**Background**

Owners of private pools want leaves, insects and pollen off the water before they sink, without netting them by hand or laying a cable across the terrace. We need a solar-powered robotic pool skimmer that roams the surface by itself and is emptied by its owner. We plan to build 30,000 a year.

**Goals**

- Work in pools up to 20 m long, and cross that length in 3 minutes or less.
- Pass over at least 150 m² of water on one charge, allowing for half its track being repeated.
- Run 4 hours on stored energy at an average draw of 6 W. In full sun, gain more than it uses.
- Hold at least 5 litres of catch, with up to 0.5 kg of wet leaves, and keep back grit of 0.3 mm. The catch must stay in when the machine stops.
- Notice walls ahead and turn away. It must steer both ways and back off.
- One button stops it. A phone controls it over Bluetooth.

**Constraints**

- At most 550 mm long, 500 mm wide and 200 mm high.
- At most 4.5 kg, lifted from the water with one hand.
- Draught at most 100 mm, so that it clears shallow steps.
- Protection to IP67.
- Chlorinated water, full sun, and frost in storage.
- It also charges indoors from our 18 V, 1 A charger, which has a 5.5 × 2.1 mm barrel plug. Lithium cells, if used, may be charged only between 0 and 45 °C.
- The owner empties the catch without tools, and can replace worn wheels or propellers without opening any sealed space.

The designer's answer:

**A film that will not flow by itself**

The dirt floats in the top few millimetres, and the machine is slow. Crossing 20 m in 3 minutes takes 0.11 m/s, and I aim for 0.14. At that speed the water's head is v²/2g, or 1 mm. That won't push a leaf over a sill and through a clogging mesh, so something must draw the surface in.

The first choice is the hull. A single hull with the basket in tow fits the size limit: 5 litres, 450 mm wide and 80 mm deep, takes only 140 mm of length. But its broad bow would push the film aside before the basket reached it. Two floats with the basket between them leave the film undisturbed, so I take a catamaran.

The gap between the floats is 188 mm at the waterline. In 4 hours at 0.14 m/s that sweeps 0.188 × 0.14 × 14,400 = 379 m², or 190 m² if half the track repeats. The tray's mouth is 153 mm wide and takes in 154 m² of that.

Each float is about 63 mm wide and 385 mm long at the waterline, 485 cm² for the pair, so every 0.1 kg sinks the craft 2 mm. I expect a draught of 83 to 88 mm at up to 4.0 kg. Submerged leaves weigh almost nothing.

For propulsion, propellers would be more efficient. Within 100 mm of draught, though, their shafts and seals would always be under water, where hair winds onto them. Paddle wheels have their axles at 88 mm, about the waterline, and work equally well in reverse. Two of them, 76 mm across with seven blades, also steer. They sit outboard of the floats under the band's skirts. Straight blades let one wheel serve both sides.

Between the bows a third wheel, the collector, dips about 18 mm. It has four scooped blades at 29 mm radius. Pulsed down to some 62 rpm, its tips move at 0.19 m/s, a little faster than the craft, so it draws the film in rather than throwing it. About 5 mm is free over it and 7 mm under it for twigs.

**Keeping the catch**

Behind the collector, the tray's scoop leads to a mouth with a hinged flap. The flap is a floating weir. Flow lays it astern, and at rest it floats up and closes the way out. By hand sums its edge stands 5 mm above still water at 83 mm draught and runs 6 mm below it under way, which needs a pool test. Shut, it reaches 91.6 mm above the keels, so at 88 mm draught less than 4 mm is left.

The tray is about 164 mm wide inside, with a side area of some 383 cm². Less the recess at the stern, that gives 5.8 litres. Polyester cloth with 0.2 mm openings is moulded into its floor and after wall.

The tray slides out astern on two rails. When the craft is carried by the bow it hangs stern down, and a sprung tab holds the tray: 0.3 kg of tray and 0.5 kg of leaves pull with 8 N on a barb 30 mm wide that overlaps by 2.3 mm. A tray lifted before it has drained weighs far more, so the owner must lift slowly. That is no safeguard for the feet below, so tab and barb are made to hold a brim-full tray. The catch needs one 50 mm wider, which holds 5.8 + 1.9 = 7.7 litres and weighs some 0.4 kg, so that is (7.7 + 0.4) × 9.81 = 79 N. The barb bears on 30 × 2.3 = 69 mm², at 1.1 N/mm². The pull lies 5.4 mm above the middle of the 2.5 mm tab and bends it with 427 N mm, which with the thrust makes 15 N/mm². It also lifts the tab against the roof, deeper into its catch.

The weak place is the recess's 2 mm wall, on which the tab stands. Over its 60 mm span the pull bends it with up to 889 N mm, and a strip 20 mm high would see 67 N/mm², where PP yields at about 30. A shelf 8 mm deep across the recess brings that down to 14 N/mm². A jerk may then double the pull, which takes the tab to 30 N/mm² and the wall to 28. That leaves no margin, so the tab must be made wider and the shelf thicker, and then be tested. The shelf leaves the tab 35 mm to bend, so the thumb needs about 16 N instead of 8.

**Three shafts through a sealed hull**

I allow 0.05 N m per shaft, most of it for the seal; the water asks under 0.01 N m. A 25 mm gearmotor is rated at 0.08 N m and stalls at 0.27 N m on 10.8 V. Under my load it turns at 153 × (1 − 0.05/0.27) = 125 rpm. Water stops the wheels, so there are no brakes.

All three drives share their pieces. The gearmotor hangs in a glass-filled nylon bracket, and a keyed socket takes its torque. A carrier in glass-filled PP holds a plastic bush, a lip seal and an O-ring. The 6 mm shaft is 316 stainless.

One bush is a compromise. The middle of the paddle lies 10.5 mm outside the bush's middle, so the gearmotor's shaft takes a side load about equal to the blade's. I keep that small by letting the blades reach back over the carrier.

The paddle sockets are moulded into the floats with slides. A slide for the collector's socket would have to work between the floats, so I put that socket on a separate plate in a 35 mm drilled hole. Its flange lies on the wet side, where water presses it onto its O-ring, and a wedge inside draws it tight.

**A metre of water on a flat deck**

IP67 means about 10 kPa. The sealed area is roughly 0.12 m², so 1.2 kN presses the deck down while the same pressure lifts the tunnel's roof. Eleven pillars set the two against each other, with 6 mm deck ribs between.

A 3 mm silicone cord seals the joint, squeezed by 0.7 mm. Side screws are 84 mm apart, so that a driver passes on either side of each paddle wheel. The hand slot and thumb well lie outside the seal and may flood.

At 30,000 a year I injection mould the shells; thermoformed ones would lack the bosses, sockets and seal groove. Hull and deck are ASA, for the sun. The band, wheels and tray are PP. Ribs and bosses have 0.6° of draft.

**Energy**

Two lithium cells of 2.55 Ah hold 18 Wh, 3 hours at 6 W. Three hold 27.5 Wh, or 4.6 hours, and suit 12 V motors directly. The pack stands on the left keel, where water cools it and it balances the collector's drive on the right.

The deck has room for 28 solar cells of 78 × 33 mm, 721 cm² in all. At 22 % that is 16 W in full sun. The charger passes up to 12.3 W, twice the draw. The panel is bonded in with a 0.8 mm gap all round, because the deck shrinks more than the laminate in frost. A failed panel is therefore hard to replace.

Infrared sensors look ahead through dark windows in the bows. The main board lies on the tunnel's roof. Leads are wedged in forks beside it, and none crosses a moving joint. The deck's two leads plug in at the board's forward edge while the deck's bow is still raised.

**Building and servicing**

Sensors, probe, charge socket and battery go into the hull first. The drives are built aside and fitted, followed by the rails, small connector and main board. Then come the gasket and the finished deck with its band, closed by 22 screws from below.

The wheels go on after that, from outside. Each paddle is held by one M2.5 screw. The collector clicks into its coupling without tools, after its far end is on the small connector. The charge socket is in the tunnel's roof under a silicone plug, so the tray comes out before indoor charging.

**Against the brief**

- Size: met, 481 × 440 × 171 mm within 550 × 500 × 200 mm.
- Mass: met as drawn, 4.0 kg of 4.5 kg.
- Draught: met as drawn, 83 to 88 mm by calculation, of 100 mm.
- 20 m in 3 minutes: to be tested; 143 s at the estimated speed.
- 150 m² a charge: to be tested; by calculation 190 m² between the floats, but only 154 m² through the tray's mouth, which is a thin margin. The wider tray asked for below would take in 204 m².
- 4 hours at 6 W: to be tested; 4.6 hours by the pack's rating.
- Net gain in sun: to be tested; 12.3 W against 6 W.
- Catch volume: not met at rest. The tray holds 5.8 litres to the brim, but only about 4 litres of that lie below the flap's edge at rest, so a fuller tray may lose leaves when the craft stops. Before release, the floats must stand 50 mm further apart and the tray be as much wider: some 260 cm² of its side lies below the edge, so that adds 1.3 litres, in a craft 490 mm wide. Mass and draught must then be worked out again: the wider roof, deck and panel add some 0.2 kg, which sinks the craft 4 mm, to as much as 92 mm, and would put the flap's edge just under still water, so its height has to be set anew. The model still has the narrower tray and float spacing.
- Grit of 0.3 mm: not met as drawn. The cloth has 0.2 mm openings, but the floating flap leaves about 1 mm free at either side and along its foot, which lets such grit out. It needs soft lips there, which aren't in the model yet. Keeping the catch in at rest is to be tested with them.
- 0.5 kg of leaves: to be tested, including a quick lift, once the tab is wider and its shelf thicker.
- Walls, steering and reverse: both paddles reverse; sensing range is to be tested. The windows lie some 25 mm under water, which absorbs infrared strongly, so the emitters' wavelength and power must be worked out first.
- Button: met; it works the power switch, which cuts drives and controller. Phone: to be tested with the board's radio controller.
- One-handed lift: the slot in the bow takes the hand; the strength of its lip is to be tested.
- IP67: to be tested on every hull, with air.
- Indoor charger: met, 5.5 × 2.1 mm socket for 18 V, 1 A.
- Charging limits: the charger is set to 1 and 45 °C, to be tested. The upper setting must come down by the thermistor's tolerance.
- Chlorine, sun and frost: to be tested. The screws in the three wheel hubs are 304, weaker here than the 316 elsewhere, and rely on their sealant; they must become 316 before release. The collector's two connectors are acetal, which chlorine attacks, and need another plastic.
- Emptying and wheel changes: met, without opening the hull.
- 30,000 a year: moulding suits it, but it isn't shown until moulding cycles and assembly time are worked out.

design.py (build123d, millimetres) builds the pieces and their assembly, and ends with product, the parts list, where each made piece names the folder of its shop programs. Its other words: bodies: what moves as one, the first standing still; joins: how the copies of a body hold; joints: a tree, each at 0 in the pose drawn; after: joints that move first; holds_by: the pair that keeps a setting, or hand, or load; stops: copies that meet at the end of a range; cables: drawn only; order: each copy with the way it comes from, and how far; show: about six seconds of the product at work; comes_out: pulls right out; in_place: wound, tied or threaded where it sits; limbs: a latch, tab or flap that bends as part of its piece; carries: the load of its use; yearly: how many are made in a year; spec: the ratings, loads, sizes and flows of such a product; turn: leaves its place by turning; drives: what moves each axis; tools: tool points with their payload; balances: it walks, flies, swims or balances. Part 1 of 3:

FILE: design.py
"""Solar catamaran pool skimmer: two paddle wheels, a collector wheel and a filter tray under a solar deck."""

import functools
import math

from build123d import *

# The keels lie on z = 0 and the bow points to -y. Outlines list their right half, from the bow aft.

WALL = 2.5
DRAFT = math.tan(math.radians(0.6))  # on ribs, bosses and bores
UP = (Align.CENTER, Align.CENTER, Align.MIN)

# ---- Skin: poles of smooth closed curves
SEAM = [(55, -245, 145), (157, -232, 143), (215, -192, 126), (220, -112, 106), (221, 32, 111), (209, 157, 121), (141, 231, 141), (51, 237, 143)]  # between deck and band
CREST = [(52, -212, 171), (139, -206, 172), (193, -180, 169), (202, -107, 168), (197, 31, 167), (183, 158, 166), (132, 206, 165.5), (47, 213, 165.5)]  # top of the rim
PANEL = [(48, -203), (128, -198), (187, -174), (195, -100), (190, 31), (176, 151), (130, 197), (46, 204)]
HEM_Z = [131, 131, 110, 56, 74, 86, 130, 131]  # lower edge of the band; at the stern it clears the tray
HEM_TUCK = 0.1  # the skirts tuck in by this share of their depth
SEAM_GAP, SEAM_LAP, BAND_T = 0.15, 2, 3.5

# ---- Deck
PANEL_Z, PANEL_T, PANEL_GAP = 161.5, 2.5, 0.8  # the gap lets the deck shrink round the panel in frost
CEILING, BORDER_Z, POD_Z = PANEL_Z - WALL, 164.5, 163
POD = [(99, -220, 4), (56, -116, 28)]  # corners: x, y, radius
POD_BORDER = 3
GRIP = [(75, -202, 7), (53, -169, 24)]
GRIP_FLOOR = 140.5
HOOK_HALF, HOOK_END, HOOK_LIP, HOOK_R = 52, -188, (-201.6, 153), 2  # the slot's front wall ends in a round lip, and the fingers hook in under it
CELLS, CELL_PITCH, CELLS_Y, CELL_SEAM = (4, 7), (79, 34), 17, (1, 0.2)  # the solar cells, and the width and depth of the seams between them
CELL_FRAME = (331, 248)
POCKET = [(29, 157, 24), (32, 225, 4)]
WELL = [(24, 162, 19), (26, 205, 4)]
WELL_FOOT = 133  # open below, so that a thumb reaches the tray's tab
BUTTON_AT, BUTTON_D = (0, -137), 23
LIGHTS = [(-27, -137), (27, -131), (27, -137), (27, -143)]
LIGHT_L, LIGHT_W = 10, 2.6
DRAINS = [(-40, -188), (40, -188)]  # in the hull, under the hand slot
LEAD_HOLE, LEAD_HOLE_D = (0, 20), 8  # for the panel's lead; the sprue is drilled out here
DECK_RIBS_X, RIBS_Y, DECK_RIB_H, HULL_RIB_H = (-125, 125), (-108, -8, 52, 112), 6, 8
PILLAR_X, PILLAR_D, PILLAR_BORE, PILLAR_Z = 86, 7, 4.2, CEILING - DECK_RIB_H  # pillars carry the deck's ribs on the hull's, beside the floats' inner walls and in the middle
PILLARS = [*[(s * PILLAR_X, y) for s in (-1, 1) for y in RIBS_Y], *[(0, y) for y in RIBS_Y[1:]]]

# ---- Hull
ROOF = 128  # underside of the plate that bridges the floats
PLATE_TOP = ROOF + WALL
PLATE_INSET = [4.6, 4.6, 8, 10, 10, 10, 6, 6]  # from the seam
BROW_Z, BROW_Y, BROW_HALF, BROW_R = 120, -234.5, 97, 4
FLARE, FLARE_END = [(88, -218, 157, 6.5), (ROOF + 1, -228.9, 162, 4)], -170  # z, y of the bow, x and radius of its outer corner
COVE = [(88, -206, 154), (104, -210.9, 160), (112, -212.9, 164.5), (117, -214.1, 168.5), (121, -215, 174), (ROOF + 1, -216.5, 184)]  # the bow's face sweeps out under the band: z, y at its root and x of its edge
COVE_ROOT, COVE_R, COVE_T = 153, 75, 2
FLOAT_IN, FLOAT_OUT = (95, 93.5), (152.5, 160)  # x at the keel and at the roof
FLOAT_X = 100  # where the side profile is given
BOW = [(-231, 140), (-208.5, 62), (-172.5, 0)]
STERN = [(160, 0), (182, 140)]  # above the heel
BOW_SKEW, STERN_SKEW = 0.23, -0.12  # in plan, mm of y for each mm outward
FOREFOOT_R, HEEL_R, BILGE_R = 32, 52, 6.5
BULKHEADS_Y, BULKHEAD_H = (-100, 85), 55
EYE_AT = (126.5, -194.3, 57.5)  # middle of a sensor window
EYE_W, EYE_H, EYE_WALL, EYE_CUP = 14, 9, 1.8, 6
EYE_PANE, OPTIC_X, HOOD_SQUEEZE = 1.5, 2.7, 0.3  # emitter and receiver stand so far from the window's middle
EYE_MOUTH, EYE_FOOT = (20, 13), 17

# ---- Seal and screws between hull and deck
SEAL_PATH = [(84, -160, 8), (84, -233.4, 8), (161.5, -215.6, 8), (161.5, 175.5, 7), (38, 190, 10), (38, 137.5, 12)]
CORD, GROOVE_W, GROOVE_H, GROOVE_RIB, SQUEEZE = 3, 3.7, 5, 1.3, 0.7
BOSS_Z = 139  # where hull and band meet the deck's bosses
SIDE_SCREW_X, SIDE_SCREW_Y, SIDE_SCREW_PITCH = 171, -198, 84  # a driver passes on either side of a paddle wheel
HULL_SCREWS = [(s * x, y) for s in (1, -1) for x, y in [(70, -222), (71, -175), *[(SIDE_SCREW_X, SIDE_SCREW_Y + k * SIDE_SCREW_PITCH) for k in range(5)], (122, 192), (56, 199), (26, 149)]]
SLOT_SCREWS = [(-24, -175), (24, -175)]  # under the hand slot, so that no span of the gasket is left without a screw
TOWER_STATIONS, TOWER_INSET = (0, 2, 3.2, 4.3, 5.05, 7), 15  # the band's screw towers, counted in poles along the seam
PILOT = {3.5: 2.8, 2.9: 2.3, 2.2: 1.7}  # holes for thread-forming screws

# ---- Axles
PADDLE_Y, PADDLE_Z, PADDLE_R, PADDLE_BLADES = 12, 88, 38, 7  # size and number of blades
COLLECTOR_Y, COLLECTOR_Z, COLLECTOR_R, COLLECTOR_BLADES = -160, 94, 29, 4  # a twig of 5 passes under the roof, one of 7 over the scoop
COLLECTOR_X, BLADE_T = (-90, 70), 1.5  # the blades end short of the drive, so that they swing out past it
COLLECTOR_POSE, BLADE_SCOOP = 29, 33  # degrees: the front blade's tip below the axle, and its bend from the radius
COLLECTOR_EXIT = 151  # degrees from the bow, downward: it clicks out astern, between two blades
HUB_D, HUB_BORE, HUB_RIDGE, HUB_CLICK = 13, 9, 7.5, 1  # the collector's tube; the connector's fingers click in behind a ridge on either side
PRONGS, PRONG_ROOT, PRONG_PLAY = ((-9, 2, 0.9), (9.5, 3, 0.2)), 5, 0.15  # reach, width and corner radius of its two driving prongs: the wide one butts on a step if it comes first

# ---- Drive, measured outward along its axle from the socket's shoulder
MOTOR_D, GEARBOX_L, CAN_L, MOTOR_HOLES, MOTOR_BOSS = 25, 21, 30, 17, (7, 2.5)  # 25GA-370 gearmotor face
MOTOR_SHAFT_D, MOTOR_SHAFT_FLAT, MOTOR_SHAFT_L, MOTOR_FLAT_L, MOTOR_TAGS = 4, 1.5, 12, 8, 18  # the shaft is measured from the gearbox's face
MOTOR_FACE, BRACKET_T, LEDGE = -6, 2, 1.6
SOCKET_L, SOCKET_BORE, SOCKET_HOLE, SOCKET_KEY = 9, 30.4, 27.4, 3.6
GLAND_D, GLAND_W = 27.2, 2.8  # O-ring 27 x 2
CARRIER_PCD, CARRIER_ANGLES = 39, (30, 150, 270)
SOCKET_HALF, FLANGE_TOP = CARRIER_PCD / 2 + 4, SOCKET_L + WALL
BUSH_D, BUSH_L, BUSH_FLANGE = 8, 6, (12, 1)
SEAL_D, SEAL_W, SEAL_GRIP = 16, 7, 0.3
SEAL_SEAT = FLANGE_TOP + 3
BUSH_SEAT = SEAL_SEAT - BUSH_L + BUSH_FLANGE[1]
NOSE_END = SEAL_SEAT + SEAL_W + 0.8
SHAFT_D, SHAFT_HEAD_D, SHAFT_START, SHAFT_SHOULDER, SHAFT_END = 5.97, 10, -3.2, 8, 32.5
SHAFT_BORE_DEPTH, SHAFT_FLAT, SHAFT_CHAMFER, SHAFT_BREAK = 10.5, 2.4, (1.2, 0.6), 0.3
GRUB_THREAD, PIN_THREAD = (3, 0.5), (2.5, 0.45)
HUB_START, GRUB_AT, PIN_AT = 23, 1.5, 28.5
BOSS_D, BOSS_PLAY, PIN_HOLE_D = 11.2, 0.08, 2.6  # the hubs on the shaft's end
PADDLE_SPAN, PADDLE_INNER_R = (4, 40), 26
CONNECTOR_FLOOR, SLOT_H, SLOT_WALL = SHAFT_END + WALL, 4.5, 1.8
FINGER_L, FINGER_T, FINGER_Y, BARB_L = 12.5, 2.1, (-1, 4.5), 3.5

# ---- The collector's drive plate
PLATE_HOLE_D = 35  # no slide can work between the floats, so an angle head drills this hole
PLATE_D, PLATE_T, PLATE_NECK, NECK_FLAT = 56, 3.3, 9, 14.8
PLATE_RING, RING_GROOVE = (46, 2), (2.7, 1.5)  # O-ring 46 x 2, squeezed by a quarter
WEDGE_T, WEDGE_ANGLE, WEDGE_HALF, WEDGE_LEG = 3, 3, 26, 20  # its thickness is that beside the axle
WEDGE_SCREW, WEDGE_SEAT = (90, COLLECTOR_Y), 140

# ---- Tray, flap and rails
TRAY_TOP, TRAY_FLOOR, TRAY_WALL, TRAY_TRAVEL = 125, 5, 2, 300
TRAY_HALF = (83, 85)  # at the floor and at the top
TRAY_FRONT = [(-123, TRAY_TOP), (-115, 48), (-94, TRAY_FLOOR)]
TRAY_REAR = (214, 216)
LIP_Y, LIP_END, LIP_Z = -186, (84, -177), 60
SCOOP_KNEE, SCOOP_Z = -162, 55  # behind the lip the scoop dips away under the collector
SILL = SCOOP_Z + WALL
MOUTH_HALF, NOSE = 77, [(-125, 117), (-95, TRAY_TOP)]  # y, z of the ramp that leads the tray's top in under the rails
CHEEK = [(-152, SILL), (-125, 76), (-124, TRAY_TOP)]  # y, z of its forward edge, clear of the collector
NOTCH_HALF, NOTCH_Y = 30, 160
RIM_HALF, RIM_END, RIM_NOSE = 89.5, 226, (-100, -86)  # its nose tapers in width and height
CELL_AF, CELL_RIB, CELL_PROUD, MESH_T = 25.5, 4.5, 2.5, 0.3
FLOOR_MESH, REAR_MESH = [(75, -84, 4), (75, 206, 4), (39, 206, 4), (39, 150, 4)], (55, 59, 40, 84)  # outline; x, z, width and height
TAB_SHELF = 8  # depth of the shelf that carries the tab across the recess
TAB_W, TAB_ROOT, TAB_CATCH_Y, TAB_END, TAB_PLAY, TAB_PRESS = 30, NOTCH_Y + TAB_SHELF + 1, 203, 208, 1, 6
TONGUE = (126.1, ROOF - 0.3)  # under and over the tab's end
FLAP_PIVOT, FLAP_L, FLAP_HALF, FLAP_T, FLAP_PIN_D = (-111.2, 54), 38, 80.7, 1.5, 3
FLAP_OPEN, FLAP_STOP, FLAP_PLAY, BEARING_D = 80, 24, 0.5, 3.5  # degrees from shut; how far from its pivot the flap then lies on its stops
FLOAT_AT, FLOAT_SIZE, FLOAT_GRIP = 31, (100, 5, 3), 0.5  # the foam strip on the flap
RAIL_Y, RAIL_X, RAIL_T, RAIL_SLOT = (-116, 176), (72, 85.5, 92), 2, 3.5  # x of the top flange's edge, the ledge's edge and the back
FUNNEL_L, FUNNEL = 24, (0.5, 6, 3.5)  # a rail's mouth opens upward, downward and sideways
RAIL_SCREW_X, RAIL_SCREW_PITCH = 77, 115
RAIL_SCREWS_Y = [sum(RAIL_Y) / 2 + k * RAIL_SCREW_PITCH for k in (-1, 0, 1)]
RAIL_HOLES, RAIL_HOLE_D = [(RAIL_SCREW_X - RAIL_X[2], y - sum(RAIL_Y) / 2) for y in RAIL_SCREWS_Y], 3.2
HANGER_SCREW = (-86, -129)

# ---- Electrics
BOARD_T, BOARD_CORNER, MAIN_HOLE_D, KEYPAD_HOLE_D = 1.6, 3, 3.2, 2.4
MAIN_AT, MAIN_SIZE, MAIN_HOLES = (0, -58, PLATE_TOP + 8), (124, 80), (114, 70)
KEYPAD_Z, KEYPAD_SIZE, KEYPAD_HOLES, SWITCH_H = 152, (76, 36), (36, 26), 5
SKIRT_SQUEEZE, SWITCH_GAP = 0.5, 0.5  # at either end of the button's skirt; over the switch, once the skirt is squeezed
SENSOR_SIZE, SENSOR_LEAD_Y, SENSOR_LEAD_PITCH = (19, 14), -4.4, 3.6
PITCH, PACK_PITCH, PLUG_GRIP = 2.5, 3.96, 0.04  # JST XH, and JST VH for the pack
MAIN_SOCKETS = {  # ways, x, y on the board, and the turn of the mouth from the bow
    "left motor": (2, -52, 20, -90), "probe": (2, -52, 0, -90), "left sensor": (3, -52, -20, -90),
    "right motor": (2, 52, 20, 90), "collector motor": (2, 52, 0, 90), "right sensor": (3, 52, -20, 90),
    "panel": (2, 44, -30, 0), "charger": (2, 35, 30, 180), "keypad": (7, 26, -30, 0)}
KEYPAD_SOCKET, PACK_SOCKET = (7, 0, -7.5, 180), (3, -22, 24.5, 180)
CORE_D = {"left motor": 1.4, "right motor": 1.4, "collector motor": 1.4, "panel": 1.4, "charger": 1.4, "battery": 1.9, "left sensor": 1, "right sensor": 1, "probe": 1, "keypad": 1}
PACK_AT, PACK_SIZE, PAD_T, PAD_SQUEEZE = (-121, -55), (19.5, 70, 56), 3, 1  # three 18650 cells on the left keel: the water cools them, and they trim the robot level
PACK_Z = WALL + PAD_T - PAD_SQUEEZE
STRAP_Z, STRAP_SPAN, STRAP_W, STRAP_T, CRADLE_H = 14, 34, 30, 2, 10
PORT_AT, PORT_D, PORT_DEPTH, TETHER, PULL_TAB = (35, 90), 18, 7, 28, (12, 2, 12)
JACK_WASHER, WASHER_SQUEEZE = (12, 1), 0.2
VENT_AT, VENT_D = (16, 10), 12  # the sprue is drilled out here; the buzzer sounds through the membrane
PROBE_AT, PROBE_D, PROBE_L = (-136, -125), 5, 20
DESICCANT_AT, DESICCANT_SIZE = (124, -55), (36, 55, 8)
CLIP_X, CLIP_T, CLIP_TOP, CORE_GAP = 86, 1.4, MAIN_AT[2] + 8, 0.05
PACK_CLIP = (-CLIP_X, 5)
DECK_CLIPS, DECK_LEAD_Z = [("keypad", 0, -99), ("panel", 70, -92), ("panel", 70, -30)], 150


# ---------------------------------------------------------------- Shapes that several pieces share

def both_sides(half):
    """A whole outline from its right half."""
    return [*half, *[(-p[0], *p[1:]) for p in reversed(half)]]


def rounded(corners, grow=0.0):
    """The face inside anticlockwise corners (x, y, radius), grown all round."""
    arcs = []
    for k, (x, y, r) in enumerate(corners):
        here = Vector(x, y)
        come, go = (here - Vector(corners[k - 1][:2])).normalized(), (Vector(corners[(k + 1) % len(corners)][:2]) - here).normalized()
        turn = math.atan2(come.cross(go).Z, come.dot(go))
        way = math.copysign(1, turn)
        outs = [Vector(v.Y, -v.X) * way for v in (come, (come + go).normalized(), go)]
        centre = here - outs[1] * (r / math.cos(turn / 2))
        arcs.append([centre + out * (r + way * grow) for out in outs])
    return Face(Wire([edge for k, arc in enumerate(arcs) for edge in (Edge.make_line(arcs[k - 1][2], arc[0]), Edge.make_three_point_arc(*arc))]))


def oblong(w, h, r, x=0.0, y=0.0):
    return both_sides([(w / 2, -h / 2, r), (w / 2, h / 2, r)]) if not (x or y) else [(x + a, y + b, c) for a, b, c in oblong(w, h, r)]


def drafted(corners, *levels):
    """A prism whose outline has grown by so much at each level (z, grow)."""
    return Solid.make_loft([Pos(0, 0, z) * rounded(corners, grow).outer_wire() for z, grow in levels], ruled=True)


def post(d, root, tip, x=0.0, y=0.0):
    """A round boss or core pin, d across at its tip, with draft toward its root."""
    return Solid.make_cone(d / 2 + DRAFT * abs(tip - root), d / 2, abs(tip - root), Plane((x, y, root), z_dir=(0, 0, tip - root)))


def rod(d, z0, z1, x=0.0, y=0.0):
    return Solid.make_cylinder(d / 2, z1 - z0, Plane((x, y, z0)))


def pilot(screw, mouth, floor, x=0.0, y=0.0):
    """The drafted hole for a thread-forming screw; it has its size half way along the screw's grip."""
    return post(PILOT[screw] - DRAFT * max(2 * abs(floor - mouth) - 2.5 * screw, 0), mouth, floor, x, y)


def rib(a, b, t, root, tip):
    """A rib from a to b, t thick at its tip, with draft toward its root."""
    a, b = Vector(a), Vector(b)
    grow = 2 * DRAFT * abs(tip - root)
    ends = [Wire.make_rect((b - a).length + g, t + g, Plane((a + b) / 2 + Vector(0, 0, z), x_dir=b - a, z_dir=(0, 0, 1))) for z, g in ((root, grow), (tip, 0))]
    return Solid.make_loft(ends, ruled=True)


def turned(profile):
    """The solid of revolution of a closed profile (r, z)."""
    return Solid.revolve(Face(Wire.make_polygon([(r, 0, z) for r, z in profile])), 360, Axis.Z)


def ring(poles, inset=0.0, rise=0.0, z=None):
    """All poles of a closed curve, moved inward and up; either may be a list with one number a pole. With z the curve is flat."""
    each = lambda v: [*v, *reversed(v)] if isinstance(v, list) else [v] * 2 * len(poles)
    points = [Vector(p) for p in both_sides(poles)]
    ahead = [points[(k + 1) % len(points)] - points[k - 1] for k in range(len(points))]
    moved = [p + Vector(-a.Y, a.X).normalized() * i + Vector(0, 0, r) for p, a, i, r in zip(points, ahead, each(inset), each(rise))]
    return moved if z is None else [Vector(p.X, p.Y, z) for p in moved]


def spans(poles):
    """The cubic Bezier arcs of the closed B-spline on these poles."""
    fours = [[poles[(k + i) % len(poles)] for i in (-1, 0, 1, 2)] for k in range(len(poles))]
    return [[(a + b * 4 + c) / 6, (b * 2 + c) / 3, (b + c * 2) / 3, (b + c * 4 + d) / 6] for a, b, c, d in fours]


def plan(poles):
    return Face(Wire([Edge.make_bezier(*arc) for arc in spans(poles)]))


def skin(*strips):
    """The solid inside strips that follow each other. A strip of two rings is ruled, one of four is a cubic; open ends are flat and are capped."""
    faces = [Face.make_bezier_surface([list(row) for row in rows]) for strip in strips for rows in zip(*map(spans, strip))]
    caps = [] if strips[0][0] is strips[-1][-1] else [plan(strips[0][0]), plan(strips[-1][-1])]
    return Solid(Shell(faces + caps)).fix()


def steps(*rings):
    """Ruled strips from ring to ring."""
    return list(zip(rings, rings[1:]))


def blend(a, b, across, up):
    return [Vector(p.X + (q.X - p.X) * across, p.Y + (q.Y - p.Y) * across, p.Z + (q.Z - p.Z) * up) for p, q in zip(a, b)]


def deck_wall(depth, rise=0.0):
    """The deck's bulging side from seam to crest, at a share of the wall's thickness under its outer face."""
    level = lambda inset, drop, across, up: blend(ring(SEAM, depth * inset, -depth * drop), ring(CREST, depth * inset, -depth * drop), across, up)
    return [ring(SEAM, depth * 2.8, rise), level(2.8, 0.8, 0.15, 0.55), level(1.7, WALL, 0.6, 1), ring(CREST, 0, -depth * WALL)]


def band_wall(inset, drop, lift=0.0):
    """The band's side from just under the seam down to the hem."""
    deep = [p[2] - z for p, z in zip(SEAM, HEM_Z)]
    level = lambda tuck, down: ring(SEAM, [inset + tuck * HEM_TUCK * d for d in deep], [-drop * (1 - down) - (d - lift) * down for d in deep])
    return [level(0, 0), level(0.1, 0.35), level(0.35, 0.75), level(1, 1)]


def band_room(lift):
    """Strips that close the room inside the band, from its hem inward."""
    hem = band_wall(1.2, 0, lift)[-1]
    shelf = ring(SEAM, 32, [z - p[2] + lift for p, z in zip(SEAM, HEM_Z)])
    return steps(hem, shelf, [Vector(p.X * 0.6, p.Y * 0.6, 50) for p in shelf])


def towers():
    """For each of the band's screw towers: its middle, the point of the seam beside it, and the height of the hem there."""
    out, seam, hem = [], spans(ring(SEAM)), spans(band_wall(0, 0)[-1])
    for station in TOWER_STATIONS:
        k, u = int(station), station % 1
        edge, low = Edge.make_bezier(*seam[k]), Edge.make_bezier(*hem[k]) @ u
        at, way = edge @ u, edge % u
        middle = at + Vector(-way.Y, way.X).normalized() * TOWER_INSET
        out += [((s * middle.X, middle.Y), Vector(s * at.X, at.Y, at.Z), low.Z) for s in (1, -1)]
    return out


def panel_outline(grow):
    with BuildSketch() as outline:
        add(plan(ring(PANEL, -grow)))
        add([rounded(both_sides(POD), -grow), rounded(both_sides(POCKET), -grow)], mode=Mode.SUBTRACT)
        tips = [outline.vertices().sort_by_distance((s * x, y))[0] for s in (1, -1) for x, y in ((91, -200), (31, 204))]
        fillet(tips, 8 + grow)
    return outline.sketch


def seal_strip(*levels):
    """A wall along the seal's path, with its half width at each level (z, half)."""
    path = both_sides(SEAL_PATH)
    return drafted(path, *levels).cut(drafted(path, *[(z, -half) for z, half in levels]))


def wall_x(wall, z):
    return wall[0] + (wall[1] - wall[0]) * z / ROOF


def axle(x, y, z, outward, flat):
    """A drive's own frame: z along the axle, y toward the shaft's flat, which looks so many degrees below the bow."""
    side, way = Vector(0, -math.cos(math.radians(flat)), -math.sin(math.radians(flat))), Vector(outward, 0, 0)
    return Plane((x, y, z), x_dir=side.cross(way), z_dir=way)


PADDLE_X, COLLECTOR_SEAT = wall_x(FLOAT_OUT, PADDLE_Z) + 1, wall_x(FLOAT_IN, COLLECTOR_Z) - 1
AXLES = [*[axle(s * PADDLE_X, PADDLE_Y, PADDLE_Z, s, 90 + 180 / PADDLE_BLADES) for s in (-1, 1)], axle(COLLECTOR_SEAT, COLLECTOR_Y, COLLECTOR_Z, -1, COLLECTOR_EXIT)]
EYES = [Plane((s * EYE_AT[0], *EYE_AT[1:]), x_dir=(1, s * BOW_SKEW, 0), z_dir=(s * BOW_SKEW, -1, 0)) for s in (-1, 1)]  # z looks ahead
TUNNEL = Plane((wall_x(FLOAT_IN, COLLECTOR_Z), COLLECTOR_Y, COLLECTOR_Z), x_dir=(0, 1, 0), z_dir=(ROOF, 0, FLOAT_IN[0] - FLOAT_IN[1]))  # on the tunnel's right wall, at the axle; z looks into the float
CARRIER_SCREWS = [(CARRIER_PCD / 2 * math.cos(math.radians(a)), CARRIER_PCD / 2 * math.sin(math.radians(a))) for a in CARRIER_ANGLES]
MAIN_SCREWS = [(MAIN_AT[0] + i * MAIN_HOLES[0] / 2, MAIN_AT[1] + j * MAIN_HOLES[1] / 2) for i in (-1, 1) for j in (-1, 1)]
KEYPAD_SCREWS = [(BUTTON_AT[0] + i * KEYPAD_HOLES[0] / 2, BUTTON_AT[1] + j * KEYPAD_HOLES[1] / 2) for i in (-1, 1) for j in (-1, 1)]
STRAP_SCREWS = [(PACK_AT[0] + i * STRAP_SPAN / 2, PACK_AT[1]) for i in (-1, 1)]
RAIL_SCREWS = [(s * RAIL_SCREW_X, y) for s in (-1, 1) for y in RAIL_SCREWS_Y]
TETHER_AT = (PORT_AT[0], PORT_AT[1] + TETHER)


@functools.cache
def float_body(depth, top, side=1):
    """A float, so far under its outer face."""
    with BuildPart() as body:
        for x in (FLOAT_IN[1] - 6, FLOAT_OUT[1] + 6):
            bow, stern = [[(y + skew * (x - FLOAT_X), z) for y, z in line] for line, skew in ((BOW, BOW_SKEW), (STERN, STERN_SKEW))]
            with BuildSketch(Plane.YZ.offset(x)) as profile:
                with BuildLine():
                    ThreePointArc(*bow)
                    Polyline(bow[-1], *stern, bow[0])
                make_face()
                fillet(profile.vertices().sort_by_distance(bow[-1])[0], FOREFOOT_R)
                fillet(profile.vertices().sort_by_distance(stern[0])[0], HEEL_R)
                if depth:
                    offset(amount=-depth)
        loft(ruled=True)
        with BuildSketch(Plane.XZ):
            Polygon(*[(wall_x(wall, z) + way * depth, z) for wall, way, z in ((FLOAT_IN, 1, -1), (FLOAT_OUT, -1, -1), (FLOAT_OUT, -1, top), (FLOAT_IN, 1, top))], align=None)
        extrude(amount=300, both=True, mode=Mode.INTERSECT)
        flanks = body.faces().sort_by(SortBy.AREA)[-2:]
        fillet([e for f in flanks for e in f.edges() if e.center().Z < top - 1], BILGE_R - depth)
    return body.solid() if side > 0 else body.solid().mirror(Plane.YZ)


@functools.cache
def drive_socket():
    """The collar and screw bosses that take a drive, and the bore and holes in them."""
    with BuildPart() as collar:
        add(post(SOCKET_BORE + 4.4, -2.4, SOCKET_L))
        add([post(6.2, -2.4, SOCKET_L, *at) for at in CARRIER_SCREWS])
    with BuildPart() as bore:
        add(turned([(0, -6), (SOCKET_HOLE / 2 - 0.07, -6), (SOCKET_HOLE / 2, 0), (SOCKET_BORE / 2 - 0.07, 0), (SOCKET_BORE / 2 + 0.04, SOCKET_L - 0.8), (SOCKET_BORE / 2 + 0.5, SOCKET_L), (0, SOCKET_L)]))
        add(rib((0, SOCKET_HOLE / 2 + 0.1), (0, SOCKET_BORE), SOCKET_KEY, 0, 3), mode=Mode.SUBTRACT)  # the key that takes the motor's torque
        add([pilot(2.9, SOCKET_L, 0.8, *at) for at in CARRIER_SCREWS])
    return collar.part, bore.part


def wedge_ramp(back, x0, x1):
    """Inside the tunnel's right wall, in that wall's frame: what lies between a depth and the wedge's ramp."""
    ramp = lambda y: (y, WALL + WEDGE_T + y * math.tan(math.radians(WEDGE_ANGLE)))
    low, knee, top = -WEDGE_LEG, 12, WEDGE_SEAT + WALL - COLLECTOR_Z
    side = [(low, back), ramp(low), ramp(knee), (top, ramp(knee)[1]), (top, back)]
    return Solid.extrude(Face(Wire.make_polygon([(x0, y, z) for y, z in side])), (x1 - x0, 0, 0))


def neck_slots(reach):
    """The two slots in the drive plate's neck, in which the wedge runs."""
    return [TUNNEL.location * wedge_ramp(WALL - 0.3, s * NECK_FLAT, s * reach) for s in (-1, 1)]


def clip(name, ways, at, along, root, tip):
    """A tapered fork, into which a lead is wedged."""
    at, along = Vector(at), Vector(along)
    aside = Vector(-along.Y, along.X) * (ways * (CORE_D[name] + CORE_GAP) + CORE_GAP + CLIP_T) / 2
    return [rib(at - along * 3 + aside * j, at + along * 3 + aside * j, CLIP_T, root, tip) for j in (-1, 1)]


def eye_pad():
    """The swelling inside a bow, behind a sensor's recess; it runs down to the raked wall."""
    sections = [(-EYE_WALL, EYE_W + 6, EYE_H / 2 + 3), (10, EYE_MOUTH[0] + 10, EYE_MOUTH[1] / 2 + 3.5)]
    lean = 0.3  # draft of its sides
    return Solid.make_loft([Pos(0, 0, z) * rounded(both_sides([(w / 2 + lean, -EYE_FOOT, 3), (w / 2, top, 4)])).outer_wire() for z, w, top in sections], ruled=True)


def eye_recess():
    sections = [(-EYE_WALL - 1, EYE_W - 0.5, EYE_H - 0.05, 2.8), (0, EYE_W + 1, EYE_H + 0.2, 3.4), (6, *EYE_MOUTH, 5.5), (14, EYE_MOUTH[0] + 5, EYE_MOUTH[1] + 1, 6.5)]
    return Solid.make_loft([Pos(0, 0, z) * rounded(oblong(w, h, r)).outer_wire() for z, w, h, r in sections], ruled=True)


def flare():
    """The right bow's outer corner, which swells toward the band."""
    sections = []
    for z, y, x, r in FLARE:
        inside, wall = FLOAT_OUT[0] - 10, wall_x(FLOAT_OUT, z) - 1
        corners = [(inside, y + BOW_SKEW * (inside - FLOAT_X), 1), (x, y + BOW_SKEW * (x - FLOAT_X), r), (wall, FLARE_END, 1), (inside, FLARE_END, 1)]
        sections.append(Pos(0, 0, z) * rounded(corners).outer_wire())
    return Solid.make_loft(sections, ruled=True)


def cove():
    """The web that carries the right bow's face on round to the band. Its back stands upright behind its edge, with draft."""
    start, sections, back = math.atan(BOW_SKEW), [], []
    for z, y, x in COVE:
        centre = Vector(COVE_ROOT - COVE_R * math.sin(start), y + COVE_R * math.cos(start), z)
        end = math.asin((x - centre.X) / COVE_R)
        face = [centre + Vector(math.sin(a), -math.cos(a)) * COVE_R for a in (start, (start + end) / 2, end)]
        sections.append(Wire([Edge.make_three_point_arc(*face), *Wire.make_polygon([face[2], (x, FLARE_END, z), (COVE_ROOT, FLARE_END, z), face[0]], close=False).edges()]))
        back.append((x, face[2].Y + COVE_T - DRAFT * z))
    outline = [(COVE_ROOT - 1, back[0][1]), *back, (back[-1][0] + 2, back[-1][1] + 1), (back[-1][0] + 2, 0), (COVE_ROOT - 1, 0)]
    return Solid.make_loft(sections, ruled=True).cut(Solid.extrude(Face(Wire.make_polygon([(x, y, 0) for x, y in outline])), (0, DRAFT * CEILING, CEILING)))


# ---------------------------------------------------------------- Hull, deck and band

@functools.cache
def hull_moulding():
    collar, bore = drive_socket()
    rib_half = GROOVE_W / 2 + GROOVE_RIB
    with BuildPart() as brow:  # between the bows
        for z, rake, t in ((BROW_Z - BROW_R, 2.2, 1.3), (ROOF + 1, -0.2, 3.9)):
            with BuildSketch(Plane.XY.offset(z)):
                with BuildLine():
                    arcs = [ThreePointArc((-FLOAT_X - 1.5, BROW_Y + 6.3 + y), (0, BROW_Y + y), (FLOAT_X + 1.5, BROW_Y + 6.3 + y)) for y in (rake, rake + t)]
                    for end in (0, 1):
                        Line(arcs[0] @ end, arcs[1] @ end)
                make_face()
        loft(ruled=True)
        with BuildSketch(Plane.XZ):
            add(rounded(both_sides([(BROW_HALF + 6, BROW_Z - 20, 1), (BROW_HALF, BROW_Z, BROW_R)])))
        extrude(amount=300, mode=Mode.SUBTRACT)
    with BuildPart() as hull:
        # plate, with notches for the band's towers
        with BuildSketch(Plane.XY.offset(ROOF)):
            add(plan(ring(SEAM, PLATE_INSET, z=0)))
            for middle, seam, hem in towers():
                if hem < PLATE_TOP:
                    add(Face(Wire.make_circle(8.5, Plane((*middle, 0)))), mode=Mode.SUBTRACT)
            add(rounded(both_sides([(19, WELL[0][1] + 4, 15), (19, TAB_CATCH_Y + TAB_PLAY, 3)])), mode=Mode.SUBTRACT)  # the tab catches on this opening's after edge
            with Locations(*DRAINS):
                Circle(3, mode=Mode.SUBTRACT)
            with Locations(*SLOT_SCREWS):
                Circle(1.6, mode=Mode.SUBTRACT)
            with Locations(VENT_AT):
                Circle(VENT_D / 2, mode=Mode.SUBTRACT)
        extrude(amount=WALL)
        for s in (-1, 1):  # draft over each paddle's socket
            with BuildSketch(Plane.XZ.offset(-PADDLE_Y)):
                Polygon((s * FLOAT_OUT[1], ROOF), (s * (FLOAT_OUT[1] + 60), ROOF), (s * (FLOAT_OUT[1] + 60), ROOF + 60 * DRAFT), align=None)
            extrude(amount=SOCKET_HALF, both=True, mode=Mode.SUBTRACT)
        add(brow.part)
        # floats with the paddle drives' sockets
        add([float_body(0, ROOF + 1, s) for s in (-1, 1)])
        add([flare(), flare().mirror(Plane.YZ), *[frame.location * collar for frame in AXLES[:2]]])
        add([cove(), cove().mirror(Plane.YZ)])
        for side, eye in zip((-1, 1), EYES):
            bulkheads = [rib((side * 90, y), (side * 165, y), 1.2, 0, BULKHEAD_H) for y in BULKHEADS_Y]
            add(float_body(WALL, PLATE_TOP + 1, side).cut(eye.location * eye_pad(), *bulkheads), mode=Mode.SUBTRACT)
            add(eye.location * eye_recess(), mode=Mode.SUBTRACT)
        add([frame.location * bore for frame in AXLES[:2]], mode=Mode.SUBTRACT)
        # groove for the gasket
        add(seal_strip((PLATE_TOP, rib_half + 0.06), (PLATE_TOP + GROOVE_H, rib_half)))
        add(seal_strip((PLATE_TOP, GROOVE_W / 2), (PLATE_TOP + GROOVE_H - 0.5, GROOVE_W / 2 + 0.05), (PLATE_TOP + GROOVE_H, GROOVE_W / 2 + 0.3)), mode=Mode.SUBTRACT)
        # wells for the housing screws
        add([post(11.6, ROOF + 1, BOSS_Z, *at) for at in HULL_SCREWS])
        add([post(7.6, ROOF, BOSS_Z - WALL, *at).fuse(rod(3.9, ROOF, BOSS_Z, *at)) for at in HULL_SCREWS], mode=Mode.SUBTRACT)
        # blind bosses, open below: rails, small connector and the plug's tether
        blind = [*RAIL_SCREWS, HANGER_SCREW, TETHER_AT]
        add([post(6.2, ROOF + 1, ROOF + 11, *at) for at in blind])
        add([pilot(2.9, ROOF, ROOF + 9, *at) for at in blind], mode=Mode.SUBTRACT)
        # bosses open above: main board, wedge and battery strap
        for places, floor, top in ((MAIN_SCREWS, PLATE_TOP, MAIN_AT[2]), ([WEDGE_SCREW], PLATE_TOP, WEDGE_SEAT), (STRAP_SCREWS, WALL, STRAP_Z)):
            add([post(5.8, floor - 1.5, top, *at) for at in places])
            add([pilot(2.9, top, floor - 0.6, *at) for at in places], mode=Mode.SUBTRACT)
        # ribs across the tunnel's roof, and the pillars under the deck
        add([rib((-FLOAT_IN[0], y), (FLOAT_IN[0], y), 1.3, ROOF + 1, PLATE_TOP + HULL_RIB_H) for y in RIBS_Y])
        add([post(PILLAR_D, ROOF + 1, PILLAR_Z, *at) for at in PILLARS])
        add([post(PILLAR_BORE - 0.4, PILLAR_Z, PLATE_TOP, *at) for at in PILLARS], mode=Mode.SUBTRACT)
        # battery cradle, charging well and the thermistor's pocket
        cradle = oblong(PACK_SIZE[0] + 1, PACK_SIZE[1] + 1, 2, *PACK_AT)
        add(drafted(cradle, (WALL, 1.6), (WALL + CRADLE_H, 1.5)).cut(drafted(cradle, (WALL, -0.1), (WALL + CRADLE_H, 0))))
        add(post(PORT_D + 4.4, ROOF + 1, ROOF + PORT_DEPTH + WALL, *PORT_AT))
        add(post(PORT_D, ROOF, ROOF + PORT_DEPTH, *PORT_AT).fuse(rod(8.2, ROOF, BOSS_Z, *PORT_AT)), mode=Mode.SUBTRACT)
        add(post(PROBE_D + 3.2, 1, 14, *PROBE_AT))
        add(post(PROBE_D + 0.1, 14, WALL - 0.8, *PROBE_AT), mode=Mode.SUBTRACT)
        # forks for the leads, where they leave the tunnel's roof
        for name, (ways, x, y, turn) in MAIN_SOCKETS.items():
            if abs(turn) == 90:
                add(clip(name, ways, (math.copysign(CLIP_X, x), MAIN_AT[1] + y), (1, 0), ROOF + 1, CLIP_TOP))
        add(clip("battery", PACK_SOCKET[0], PACK_CLIP, (1, 0), ROOF + 1, CLIP_TOP + 1))
    return hull.part


def make_hull():
    with BuildPart() as hull:
        add(hull_moulding())
        add(AXLES[2].location * rod(PLATE_HOLE_D, -PLATE_NECK, 0), mode=Mode.SUBTRACT)
    return hull.part


def make_drive_plate():
    """A through-hull socket for the collector's drive, which is screwed to it on the bench. Its flange lies outside, so that the water presses it onto its O-ring."""
    collar, bore = drive_socket()
    ring_r, (wide, deep), neck = PLATE_RING[0] / 2, RING_GROOVE, PLATE_HOLE_D / 2 - 0.1
    with BuildPart() as plate:
        add(AXLES[2].location * collar)
        add(TUNNEL.location * rod(PLATE_D, -1, PLATE_NECK), mode=Mode.SUBTRACT)
        add(TUNNEL.location * turned([(0, -PLATE_T), (PLATE_D / 2 - 0.1, -PLATE_T), (PLATE_D / 2, 0), (ring_r + wide + 0.05, 0), (ring_r + wide, -deep), (ring_r, -deep), (ring_r - 0.05, 0), (0, 0)]))
        end = -1 - PLATE_NECK
        add(AXLES[2].location * turned([(0, 0), (neck, 0), (neck - 0.1, end + 0.6), (neck - 0.7, end), (0, end)]))
        add([AXLES[2].location * part for part in (bore, post(SOCKET_HOLE - 0.2, -5, end))], mode=Mode.SUBTRACT)
        add(neck_slots(PLATE_D), mode=Mode.SUBTRACT)
    return plate.part


def make_plate_wedge():
    """A fork that is pushed down into the slots of the drive plate's neck, inside the float: it draws the plate onto the wall and keeps it from turning. A screw holds it down."""
    shoulder, top, tab, wall = PLATE_HOLE_D / 2 + 9, WEDGE_SEAT + WALL - COLLECTOR_Z, 6, wall_x(FLOAT_IN, WEDGE_SEAT) + WALL
    with BuildPart() as fork:
        with BuildSketch(Plane.XY.offset(WALL)):
            add(rounded(both_sides([(WEDGE_HALF, -WEDGE_LEG, 3), (WEDGE_HALF, shoulder, 10), (tab + 1, shoulder + 4, 4), (tab + 1, top, 0.5)])))
            add(rounded(both_sides([(NECK_FLAT + 3, -WEDGE_LEG - 3, 1), (NECK_FLAT + 0.1, 6 - WEDGE_LEG, 5), (NECK_FLAT + 0.1, PLATE_HOLE_D / 2 + 1, 8)])), mode=Mode.SUBTRACT)
        extrude(amount=2 * WEDGE_T, taper=1.3)
        add(wedge_ramp(WALL, -PLATE_D, PLATE_D), mode=Mode.INTERSECT)
    with BuildPart() as wedge:
        add(TUNNEL.location * fork.part)
        for x, grow in ((WEDGE_SCREW[0] - 3.5, -0.04), (wall + 1, 0.06)):
            with BuildSketch(Plane.YZ.offset(x)):
                with Locations((COLLECTOR_Y, WEDGE_SEAT + 1.1)):
                    Rectangle(2 * (tab + grow), 2.2 + 2 * grow)
        loft(ruled=True)
        with BuildSketch(Plane.XY.offset(WEDGE_SEAT - 1)):
            SlotCenterPoint((WEDGE_SCREW[0] - 5, COLLECTOR_Y), WEDGE_SCREW, 3.2)
        extrude(amount=5, mode=Mode.SUBTRACT)
    return wedge.part


def hook_room():
    """Where the hand slot's front wall and floor are left out; the core rises through it to form the lip."""
    corners = both_sides([(HOOK_HALF, HOOK_LIP[0] - 8, 2), (HOOK_HALF, HOOK_END, 2)])
    return drafted(corners, (PLATE_TOP, 1.4), (HOOK_LIP[1], 0))


def grip_body(grow):
    floor = GRIP_FLOOR - grow
    levels = [(floor, grow - 4.2), (floor + 0.8, grow - 2.5), (floor + 2.8, grow - 1.5), (POD_Z - 1.8, grow)]
    return drafted(both_sides(GRIP), *levels, *([(POD_Z - 1.5, grow + 0.02)] if grow else [(POD_Z - 0.5, 0.5), (POD_Z + 0.2, 1.6), (BORDER_Z + 3, 1.8)]))


def well_body(grow):
    levels = [(WELL_FOOT - (grow < WALL), grow - 1), (PANEL_Z - 0.3, grow)]
    return drafted(both_sides(WELL), *levels, *([] if grow else [(BORDER_Z - 1.8, 0.1), (BORDER_Z - 0.5, 0.6), (BORDER_Z + 0.2, 1.6), (BORDER_Z + 3, 2)]))


def deck_middle(*below):
    """All that lies under the middle of the deck's wall; below: the rings that close it from the seam down."""
    wall = deck_wall(0.5, 0.3)
    return skin(*steps(*reversed(below), wall[0]), wall, *steps(wall[-1], ring(PANEL, -1.9, z=PANEL_Z - 0.6)))


@functools.cache
def make_deck():
    outer, inner = deck_wall(0), deck_wall(1)
    border, foot = ring(PANEL, -2.4, z=BORDER_Z), ring(PANEL, -2.9, z=CEILING)
    flank = [border, blend(border, outer[-1], 0.25, 0.45), blend(border, outer[-1], 0.5, 1), outer[-1]]
    lip = steps(outer[0], ring(SEAM, 1.55), ring(SEAM, 1.6, -SEAM_LAP), ring(SEAM, 2.7, -SEAM_LAP), inner[0])
    bosses = [*HULL_SCREWS, *[middle for middle, _, _ in towers()]]
    top, tongue = BORDER_Z + 10, PLATE_TOP + CORD - SQUEEZE
    with BuildPart() as inside:
        add(seal_strip((tongue, 1), (tongue + 0.5, 1.3), (top, 1.3 + DRAFT * (top - tongue))))
        add([post(7, top, BOSS_Z, *at) for at in bosses])
        add([pilot(3.5, BOSS_Z, top, *at) for at in bosses], mode=Mode.SUBTRACT)
        add(deck_middle(ring(SEAM, 1.4, z=60)), mode=Mode.INTERSECT)
    with BuildPart() as deck:
        add(skin(flank, outer[::-1], *lip, inner, *steps(inner[-1], foot)))
        add(panel_recess(), mode=Mode.SUBTRACT)
        # pod: a sunk face inside a border, cored from below
        pod = both_sides([(92.1, -203.2, 5), POD[1]])
        add(drafted(pod, (POD_Z, -POD_BORDER - 1), (BORDER_Z + 0.1, -POD_BORDER)), mode=Mode.SUBTRACT)
        add(drafted(pod, (CEILING - 1, -POD_BORDER), (POD_Z - WALL, -POD_BORDER - 0.2)), mode=Mode.SUBTRACT)
        add(inside.part)
        # hand slot and thumb well
        add([grip_body(WALL), well_body(WALL)])
        add([grip_body(0), well_body(0)], mode=Mode.SUBTRACT)
        add([post(6.2, GRIP_FLOOR - 1, PLATE_TOP, *at) for at in SLOT_SCREWS])
        add([pilot(2.9, PLATE_TOP, GRIP_FLOOR - 1.9, *at) for at in SLOT_SCREWS], mode=Mode.SUBTRACT)
        add(hook_room(), mode=Mode.SUBTRACT)
        with BuildSketch(Plane.YZ):
            with Locations(HOOK_LIP):
                Circle(HOOK_R)
        extrude(amount=HOOK_HALF - 0.5, both=True)
        # ribs and pillars under the panel, forks for the leads and bosses for the keypad
        side = SEAL_PATH[2][0]
        add([rib((-side, y), (side, y), 1.3, CEILING + 1, CEILING - DECK_RIB_H) for y in RIBS_Y])
        add([rib((x, -190), (x, 179.5), 1.3, CEILING + 1, CEILING - DECK_RIB_H) for x in DECK_RIBS_X])
        add([post(PILLAR_D, CEILING + 1, PILLAR_Z, *at) for at in PILLARS])
        add([post(PILLAR_BORE, PILLAR_Z, CEILING, *at) for at in PILLARS], mode=Mode.SUBTRACT)
        add([prong for name, *at in DECK_CLIPS for prong in clip(name, MAIN_SOCKETS[name][0], at, (0, 1), CEILING + 1, DECK_LEAD_Z - 3)])
        add([post(4.8, POD_Z - 1, KEYPAD_Z + BOARD_T, *at) for at in KEYPAD_SCREWS])
        add([pilot(2.2, KEYPAD_Z + BOARD_T, POD_Z - WALL, *at) for at in KEYPAD_SCREWS], mode=Mode.SUBTRACT)
        # button, lights and the panel's lead
        with BuildSketch(Plane.XY.offset(CEILING - 1)):
            with Locations(BUTTON_AT):
                Circle(BUTTON_D / 2 + 0.2)
            with Locations(*LIGHTS):
                SlotOverall(LIGHT_L + 0.1, LIGHT_W + 0.1)
            with Locations(LEAD_HOLE):
                Circle(LEAD_HOLE_D / 2)
        extrude(amount=8, mode=Mode.SUBTRACT)
    return deck.part


def panel_recess():
    return Solid.extrude(Pos(0, 0, PANEL_Z) * panel_outline(PANEL_GAP / 2).face(), (0, 0, BORDER_Z - PANEL_Z + 0.01))


@functools.cache
def make_band():
    outer, inner, middle = band_wall(0, SEAM_GAP), band_wall(BAND_T, SEAM_LAP + 0.2), band_wall(1.2, SEAM_LAP + 0.5, 0.6)
    rebate = steps(inner[0], ring(SEAM, 1.4, -SEAM_LAP - 0.2), ring(SEAM, 1.3, -SEAM_GAP), outer[0])
    with BuildPart() as lugs:
        for at, seam, hem in towers():
            add(post(11.2, hem - 8, BOSS_Z, *at))
            add(rib(at, (seam.X, seam.Y), 1.2, hem - 8, min(seam.Z - 4, BOSS_Z - 1)))
            add(post(7.4, hem - 9, BOSS_Z - WALL, *at).fuse(rod(3.9, hem, BOSS_Z, *at)), mode=Mode.SUBTRACT)
        add(skin(*steps(ring(SEAM, 1.2, z=150), middle[0]), middle, *band_room(0.6)), mode=Mode.INTERSECT)
    with BuildPart() as band:
        add(skin(outer, *steps(outer[-1], inner[-1]), inner[::-1], *rebate))
        add(lugs.part)
    return band.part


def make_gasket():
    """An endless cord of 40 Shore A."""
    with BuildPart() as gasket:
        path = rounded(both_sides(SEAL_PATH)).outer_wire()
        with BuildSketch(Plane(path @ 0, z_dir=path % 0)):
            Circle(CORD / 2)
        sweep(path=path)
    return gasket.part


def make_solar_panel():
    with BuildPart() as panel:
        extrude(panel_outline(-PANEL_GAP / 2), amount=PANEL_T)
        # the laminate sinks in between the cells and round their field
        (w, h), (seam, deep) = CELL_PITCH, CELL_SEAM
        with BuildSketch(Plane((0, CELLS_Y, PANEL_T))):
            Rectangle(*CELL_FRAME)
            Rectangle(*[size - 2 * seam for size in CELL_FRAME], mode=Mode.SUBTRACT)
            Rectangle(CELLS[0] * w + seam, CELLS[1] * h + seam)
            with GridLocations(w, h, *CELLS):
                Rectangle(w - seam, h - seam, mode=Mode.SUBTRACT)
        extrude(amount=-deep, mode=Mode.SUBTRACT)
    return panel.part


def make_lead_potting():
    """Resin that seals and grips the panel's lead in the deck."""
    d = CORE_D["panel"] + CORE_GAP
    with BuildPart() as potting:
        with BuildSketch():
            Circle(LEAD_HOLE_D / 2 - 0.02)
            SlotOverall(2 * d, d, mode=Mode.SUBTRACT)
        extrude(amount=WALL)
    return potting.part


def make_button():
    """A silicone cap, drawn unsqueezed. The keypad presses its skirt against the pod; it then lies flush, and its stem stands clear of the switch."""
    r, keypad = BUTTON_D / 2, KEYPAD_Z + BOARD_T - POD_Z
    low, shoulder, top = keypad - SKIRT_SQUEEZE, SKIRT_SQUEEZE - WALL, SKIRT_SQUEEZE
    stem = keypad + SWITCH_H + SWITCH_GAP + SKIRT_SQUEEZE
    with BuildPart() as button:
        add(turned([(0, top), (r - 0.6, top), (r, top - 0.6), (r, shoulder), (r + 2.5, shoulder), (r + 2.5, low), (r + 0.2, low), (r, shoulder - 1.5),
                    (r - 1.5, shoulder - 1.5), (r - 1.7, top - 1.5), (2.8, top - 1.5), (2.3, stem), (0, stem)]))
    return button.part


def make_light_window():
    with BuildPart() as window:
        with BuildSketch():
            RectangleRounded(LIGHT_L + 3, LIGHT_W + 2.4, 1)
        extrude(amount=-1.2)
        with BuildSketch():
            SlotOverall(LIGHT_L, LIGHT_W)
        extrude(amount=WALL)
    return window.part


def make_sensor_cover():
    """A dark, infrared-clear cup; its nose fills the window in the bow and its board is potted on its rim."""
    cup = oblong(*SENSOR_SIZE, 3.5)
    with BuildPart() as cover:
        add(drafted(oblong(EYE_W - 0.1, EYE_H - 0.1, 2.95), (-EYE_WALL, 0), (0, -0.05)))
        add(drafted(cup, (-EYE_WALL - EYE_CUP, 0), (-EYE_WALL, -0.1)))
        add(drafted(cup, (-EYE_WALL - EYE_CUP, -1.4), (-EYE_WALL - 1.3, -1.5)), mode=Mode.SUBTRACT)
        add(drafted(oblong(EYE_W - 3, EYE_H - 3, 1.5), (-EYE_WALL - 1.3, 0), (-EYE_PANE, -0.05)), mode=Mode.SUBTRACT)
    return cover.part


def make_sensor_hood():
    """Black rubber, squeezed between the board and the window: emitter and receiver each look through a tunnel of their own, so that no light passes between them inside the cup."""
    top, foot = EYE_WALL + EYE_CUP - EYE_PANE + HOOD_SQUEEZE, EYE_CUP - 1.8
    outline = oblong(EYE_W - 3.2, EYE_H - 3.2, 1.5)
    with BuildPart() as hood:
        add(drafted(outline, (0, 0.7), (2, 0.65), (foot, 0), (top, -0.03)))
        with Locations(*[(s * OPTIC_X, 0) for s in (-1, 1)]):
            add(turned([(0, 0), (2.4, 0), (2.38, 0.5), (2, 1), (1.93, top), (0, top)]), mode=Mode.SUBTRACT)  # for parts in the 3 mm (T-1) case
    return hood.part


# ---------------------------------------------------------------- Drives and wheels

def d_section(d, flat):
    with BuildSketch() as section:
        Circle(d / 2)
        with Locations((0, flat)):
            Rectangle(d, d, align=(Align.CENTER, Align.MIN), mode=Mode.SUBTRACT)
    return section.sketch


def d_bore(*levels):
    """A bore for the drive shaft's end, with its play all round at each level (z, play), and a lead-in at the first."""
    bore = Solid.make_loft([Pos(0, 0, z) * d_section(SHAFT_D + 2 * play, SHAFT_FLAT + play).face().outer_wire() for z, play in levels], ruled=True)
    return bore.fuse(Solid.make_cone(SHAFT_D / 2 + 0.5, SHAFT_FLAT - 0.2, 1, Plane((0, 0, levels[0][0]))))


def pin_hole():
    """For the set screw that pins a hub to the shaft; it begins at the bore's flat."""
    return Solid.make_cylinder(PIN_HOLE_D / 2, BOSS_D / 2 + 1, Plane((0, SHAFT_FLAT, PIN_AT), z_dir=(0, 1, 0)))


def make_gearmotor():
    back = -GEARBOX_L - CAN_L
    with BuildPart() as motor:
        add([rod(MOTOR_D, -GEARBOX_L, 0), rod(MOTOR_D - 0.6, back, -GEARBOX_L), rod(MOTOR_BOSS[0], 0, MOTOR_BOSS[1])])
        add(rod(6.4, back - 1, back))
        with Locations(*[(s * MOTOR_TAGS / 2, 0, back - 1.75) for s in (-1, 1)]):
            Box(0.5, 2.4, 3.5)
        add(rod(MOTOR_SHAFT_D + 0.04, -4, MOTOR_BOSS[1]), mode=Mode.SUBTRACT)
        add([rod(3, -4, 0, s * MOTOR_HOLES / 2) for s in (-1, 1)], mode=Mode.SUBTRACT)
    return motor.part


def make_gearmotor_shaft():
    with BuildPart() as shaft:
        add(rod(MOTOR_SHAFT_D - 0.02, -3.95, MOTOR_SHAFT_L - MOTOR_FLAT_L))
        extrude(d_section(MOTOR_SHAFT_D - 0.02, MOTOR_SHAFT_FLAT), amount=MOTOR_SHAFT_L)
    return shaft.part


def make_motor_bracket():
    """A stepped cup on the motor's face. The carrier holds it on the socket's shoulder; its slot takes the socket's key and lets the hex key in."""
    floor, end, neck, rim = MOTOR_FACE + BRACKET_T, SOCKET_L - GLAND_W, SOCKET_HOLE / 2 - 0.15, SOCKET_BORE / 2 - 0.15
    with BuildPart() as bracket:
        add(turned([(MOTOR_BOSS[0] / 2 + 0.05, MOTOR_FACE), (neck - 0.6, MOTOR_FACE), (neck - 0.07, MOTOR_FACE + 0.6), (neck, 0), (rim - 0.07, 0), (rim, end), (GLAND_D / 2 + 0.15, end),
                    (GLAND_D / 2 + 0.08, LEDGE), (neck - 1.6, LEDGE), (neck - 1.7, floor), (MOTOR_BOSS[0] / 2 + 0.05, floor)]))
        add([rod(3.3, MOTOR_FACE, floor, s * MOTOR_HOLES / 2) for s in (-1, 1)], mode=Mode.SUBTRACT)
        add(rib((0, 9), (0, rim + 1), SOCKET_KEY + 0.3, end, -1.6), mode=Mode.SUBTRACT)
    return bracket.part

def make_carrier():
    """The bush sits in a reamed 8 H7 seat, shut in by the shaft's head; the rubber-cased lip seal is pressed down onto a shoulder, where the water holds it; the O-ring lies on the spigot."""
    spigot, seal, lip = GLAND_D / 2, (SEAL_D - SEAL_GRIP) / 2, SEAL_SEAT + SEAL_W
    with BuildPart() as carrier:
        with BuildSketch(Plane.XY.offset(SOCKET_L)) as flange:
            Circle(SOCKET_BORE / 2 + 2.2)
            with Locations(*CARRIER_SCREWS):
                Circle(3.4)
            fillet([v for v in flange.vertices() if abs(Vector(v.X, v.Y).length - SOCKET_BORE / 2 - 2.2) < 1e-4 and abs(v.Y) > 1], 2)
            with Locations(*CARRIER_SCREWS):
                Circle(1.6, mode=Mode.SUBTRACT)
        extrude(amount=WALL)
        add(turned([(spigot - 2.2, SOCKET_L), (spigot - 2.1, LEDGE + 0.1), (spigot - 0.5, LEDGE + 0.1), (spigot - 0.06, LEDGE + 1), (spigot + 0.01, SOCKET_L)]))
        add(post(SEAL_D + 4, FLANGE_TOP, NOSE_END))
        hub, core = BUSH_FLANGE[0] / 2 + 0.2, SEAL_SEAT - 2.2
        add(turned([(0, SOCKET_L), (seal + 0.1, SOCKET_L), (seal, core), (hub + 0.05, core), (hub, BUSH_SEAT), (BUSH_D / 2 + 0.3, BUSH_SEAT), (BUSH_D / 2, BUSH_SEAT + 0.4), (BUSH_D / 2, SEAL_SEAT),
                    (seal - 0.03, SEAL_SEAT), (seal + 0.035, lip), (seal + 0.4, NOSE_END), (0, NOSE_END)]), mode=Mode.SUBTRACT)
    return carrier.part


def make_drive_shaft():
    r, head, bore, bottom, edge = SHAFT_D / 2, SHAFT_HEAD_D / 2, MOTOR_SHAFT_D / 2, SHAFT_START + SHAFT_BORE_DEPTH, SHAFT_BREAK
    with BuildPart() as shaft:
        add(turned([(bore + edge, SHAFT_START), (head - edge, SHAFT_START), (head, SHAFT_START + edge), (head, SHAFT_SHOULDER - edge), (head - edge, SHAFT_SHOULDER), (r, SHAFT_SHOULDER),
                    (r, SHAFT_END - SHAFT_CHAMFER[0]), (r - SHAFT_CHAMFER[1], SHAFT_END), (0, SHAFT_END), (0, bottom + bore * math.tan(math.radians(20))), (bore, bottom), (bore, SHAFT_START + edge)]))
        with Locations((0, SHAFT_FLAT, HUB_START)):
            Box(SHAFT_D, SHAFT_D, SHAFT_END, align=(Align.CENTER, Align.MIN, Align.MIN), mode=Mode.SUBTRACT)
        add(Solid.make_cylinder(GRUB_THREAD[0] / 2, head, Plane((0, 0, GRUB_AT), z_dir=(0, 1, 0))), mode=Mode.SUBTRACT)
        add(Solid.make_cylinder(PIN_THREAD[0] / 2, 2 * SHAFT_D, Plane((0, -SHAFT_D, PIN_AT), z_dir=(0, 1, 0))), mode=Mode.SUBTRACT)
    return shaft.part


def make_paddle_wheel():
    """Straight blades on a web, so that one wheel serves both sides; their inner halves reach over the drive."""
    web, (start, end) = HUB_START + 1, PADDLE_SPAN
    with BuildPart() as blade:
        with BuildSketch(Plane.XZ):
            add(rounded([(PADDLE_INNER_R + 0.4, start, 3), (PADDLE_R - 0.3, start, 5), (PADDLE_R, web, 200), (PADDLE_R - 0.4, end, 5), (17, end, 3), (11, web, 0.5), (PADDLE_INNER_R, web, 0.3)]))
        extrude(amount=2, both=True)
        with BuildSketch(Plane.YZ):
            Polygon(*both_sides([(0.95, start - 1), (1.4, web), (0.95, end + 1)]), align=None)
        extrude(amount=PADDLE_R + 1, mode=Mode.INTERSECT)
    with BuildPart() as wheel:
        add([rod(2 * PADDLE_R - 14, web - 1, web + 1), post(BOSS_D, web, SHAFT_END + 1)])
        with PolarLocations(0, PADDLE_BLADES, start_angle=90 + 180 / PADDLE_BLADES):
            add(blade.part)
        add(d_bore((HUB_START, BOSS_PLAY), (web, BOSS_PLAY), (SHAFT_END + 1, BOSS_PLAY + 0.09)), mode=Mode.SUBTRACT)
        add(pin_hole(), mode=Mode.SUBTRACT)
    return wheel.part


RIDGE_ANGLE = math.acos(HUB_D / 2 / HUB_RIDGE)  # of a ridge's flanks, which are tangent to the tube
FINGER_X = HUB_RIDGE + 0.25


def barb_windows():
    """Through these the core forms the undersides of the connector's barbs."""
    low, top, inner = SHAFT_END - 1, CONNECTOR_FLOOR + FINGER_L - BARB_L, BOSS_D / 2 + 0.4
    rects = [[(inner - g, FINGER_Y[0] - 0.2 - g), (FINGER_X + g, FINGER_Y[0] - 0.2 - g), (FINGER_X + g, FINGER_Y[1] + 0.2 + g), (inner - g, FINGER_Y[1] + 0.2 + g)] for g in (DRAFT * (top - low), 0)]
    window = Solid.make_loft([Wire.make_polygon([(x, y, z) for x, y in rect]) for rect, z in zip(rects, (low, top))], ruled=True)
    return [window, window.mirror(Plane.YZ)]
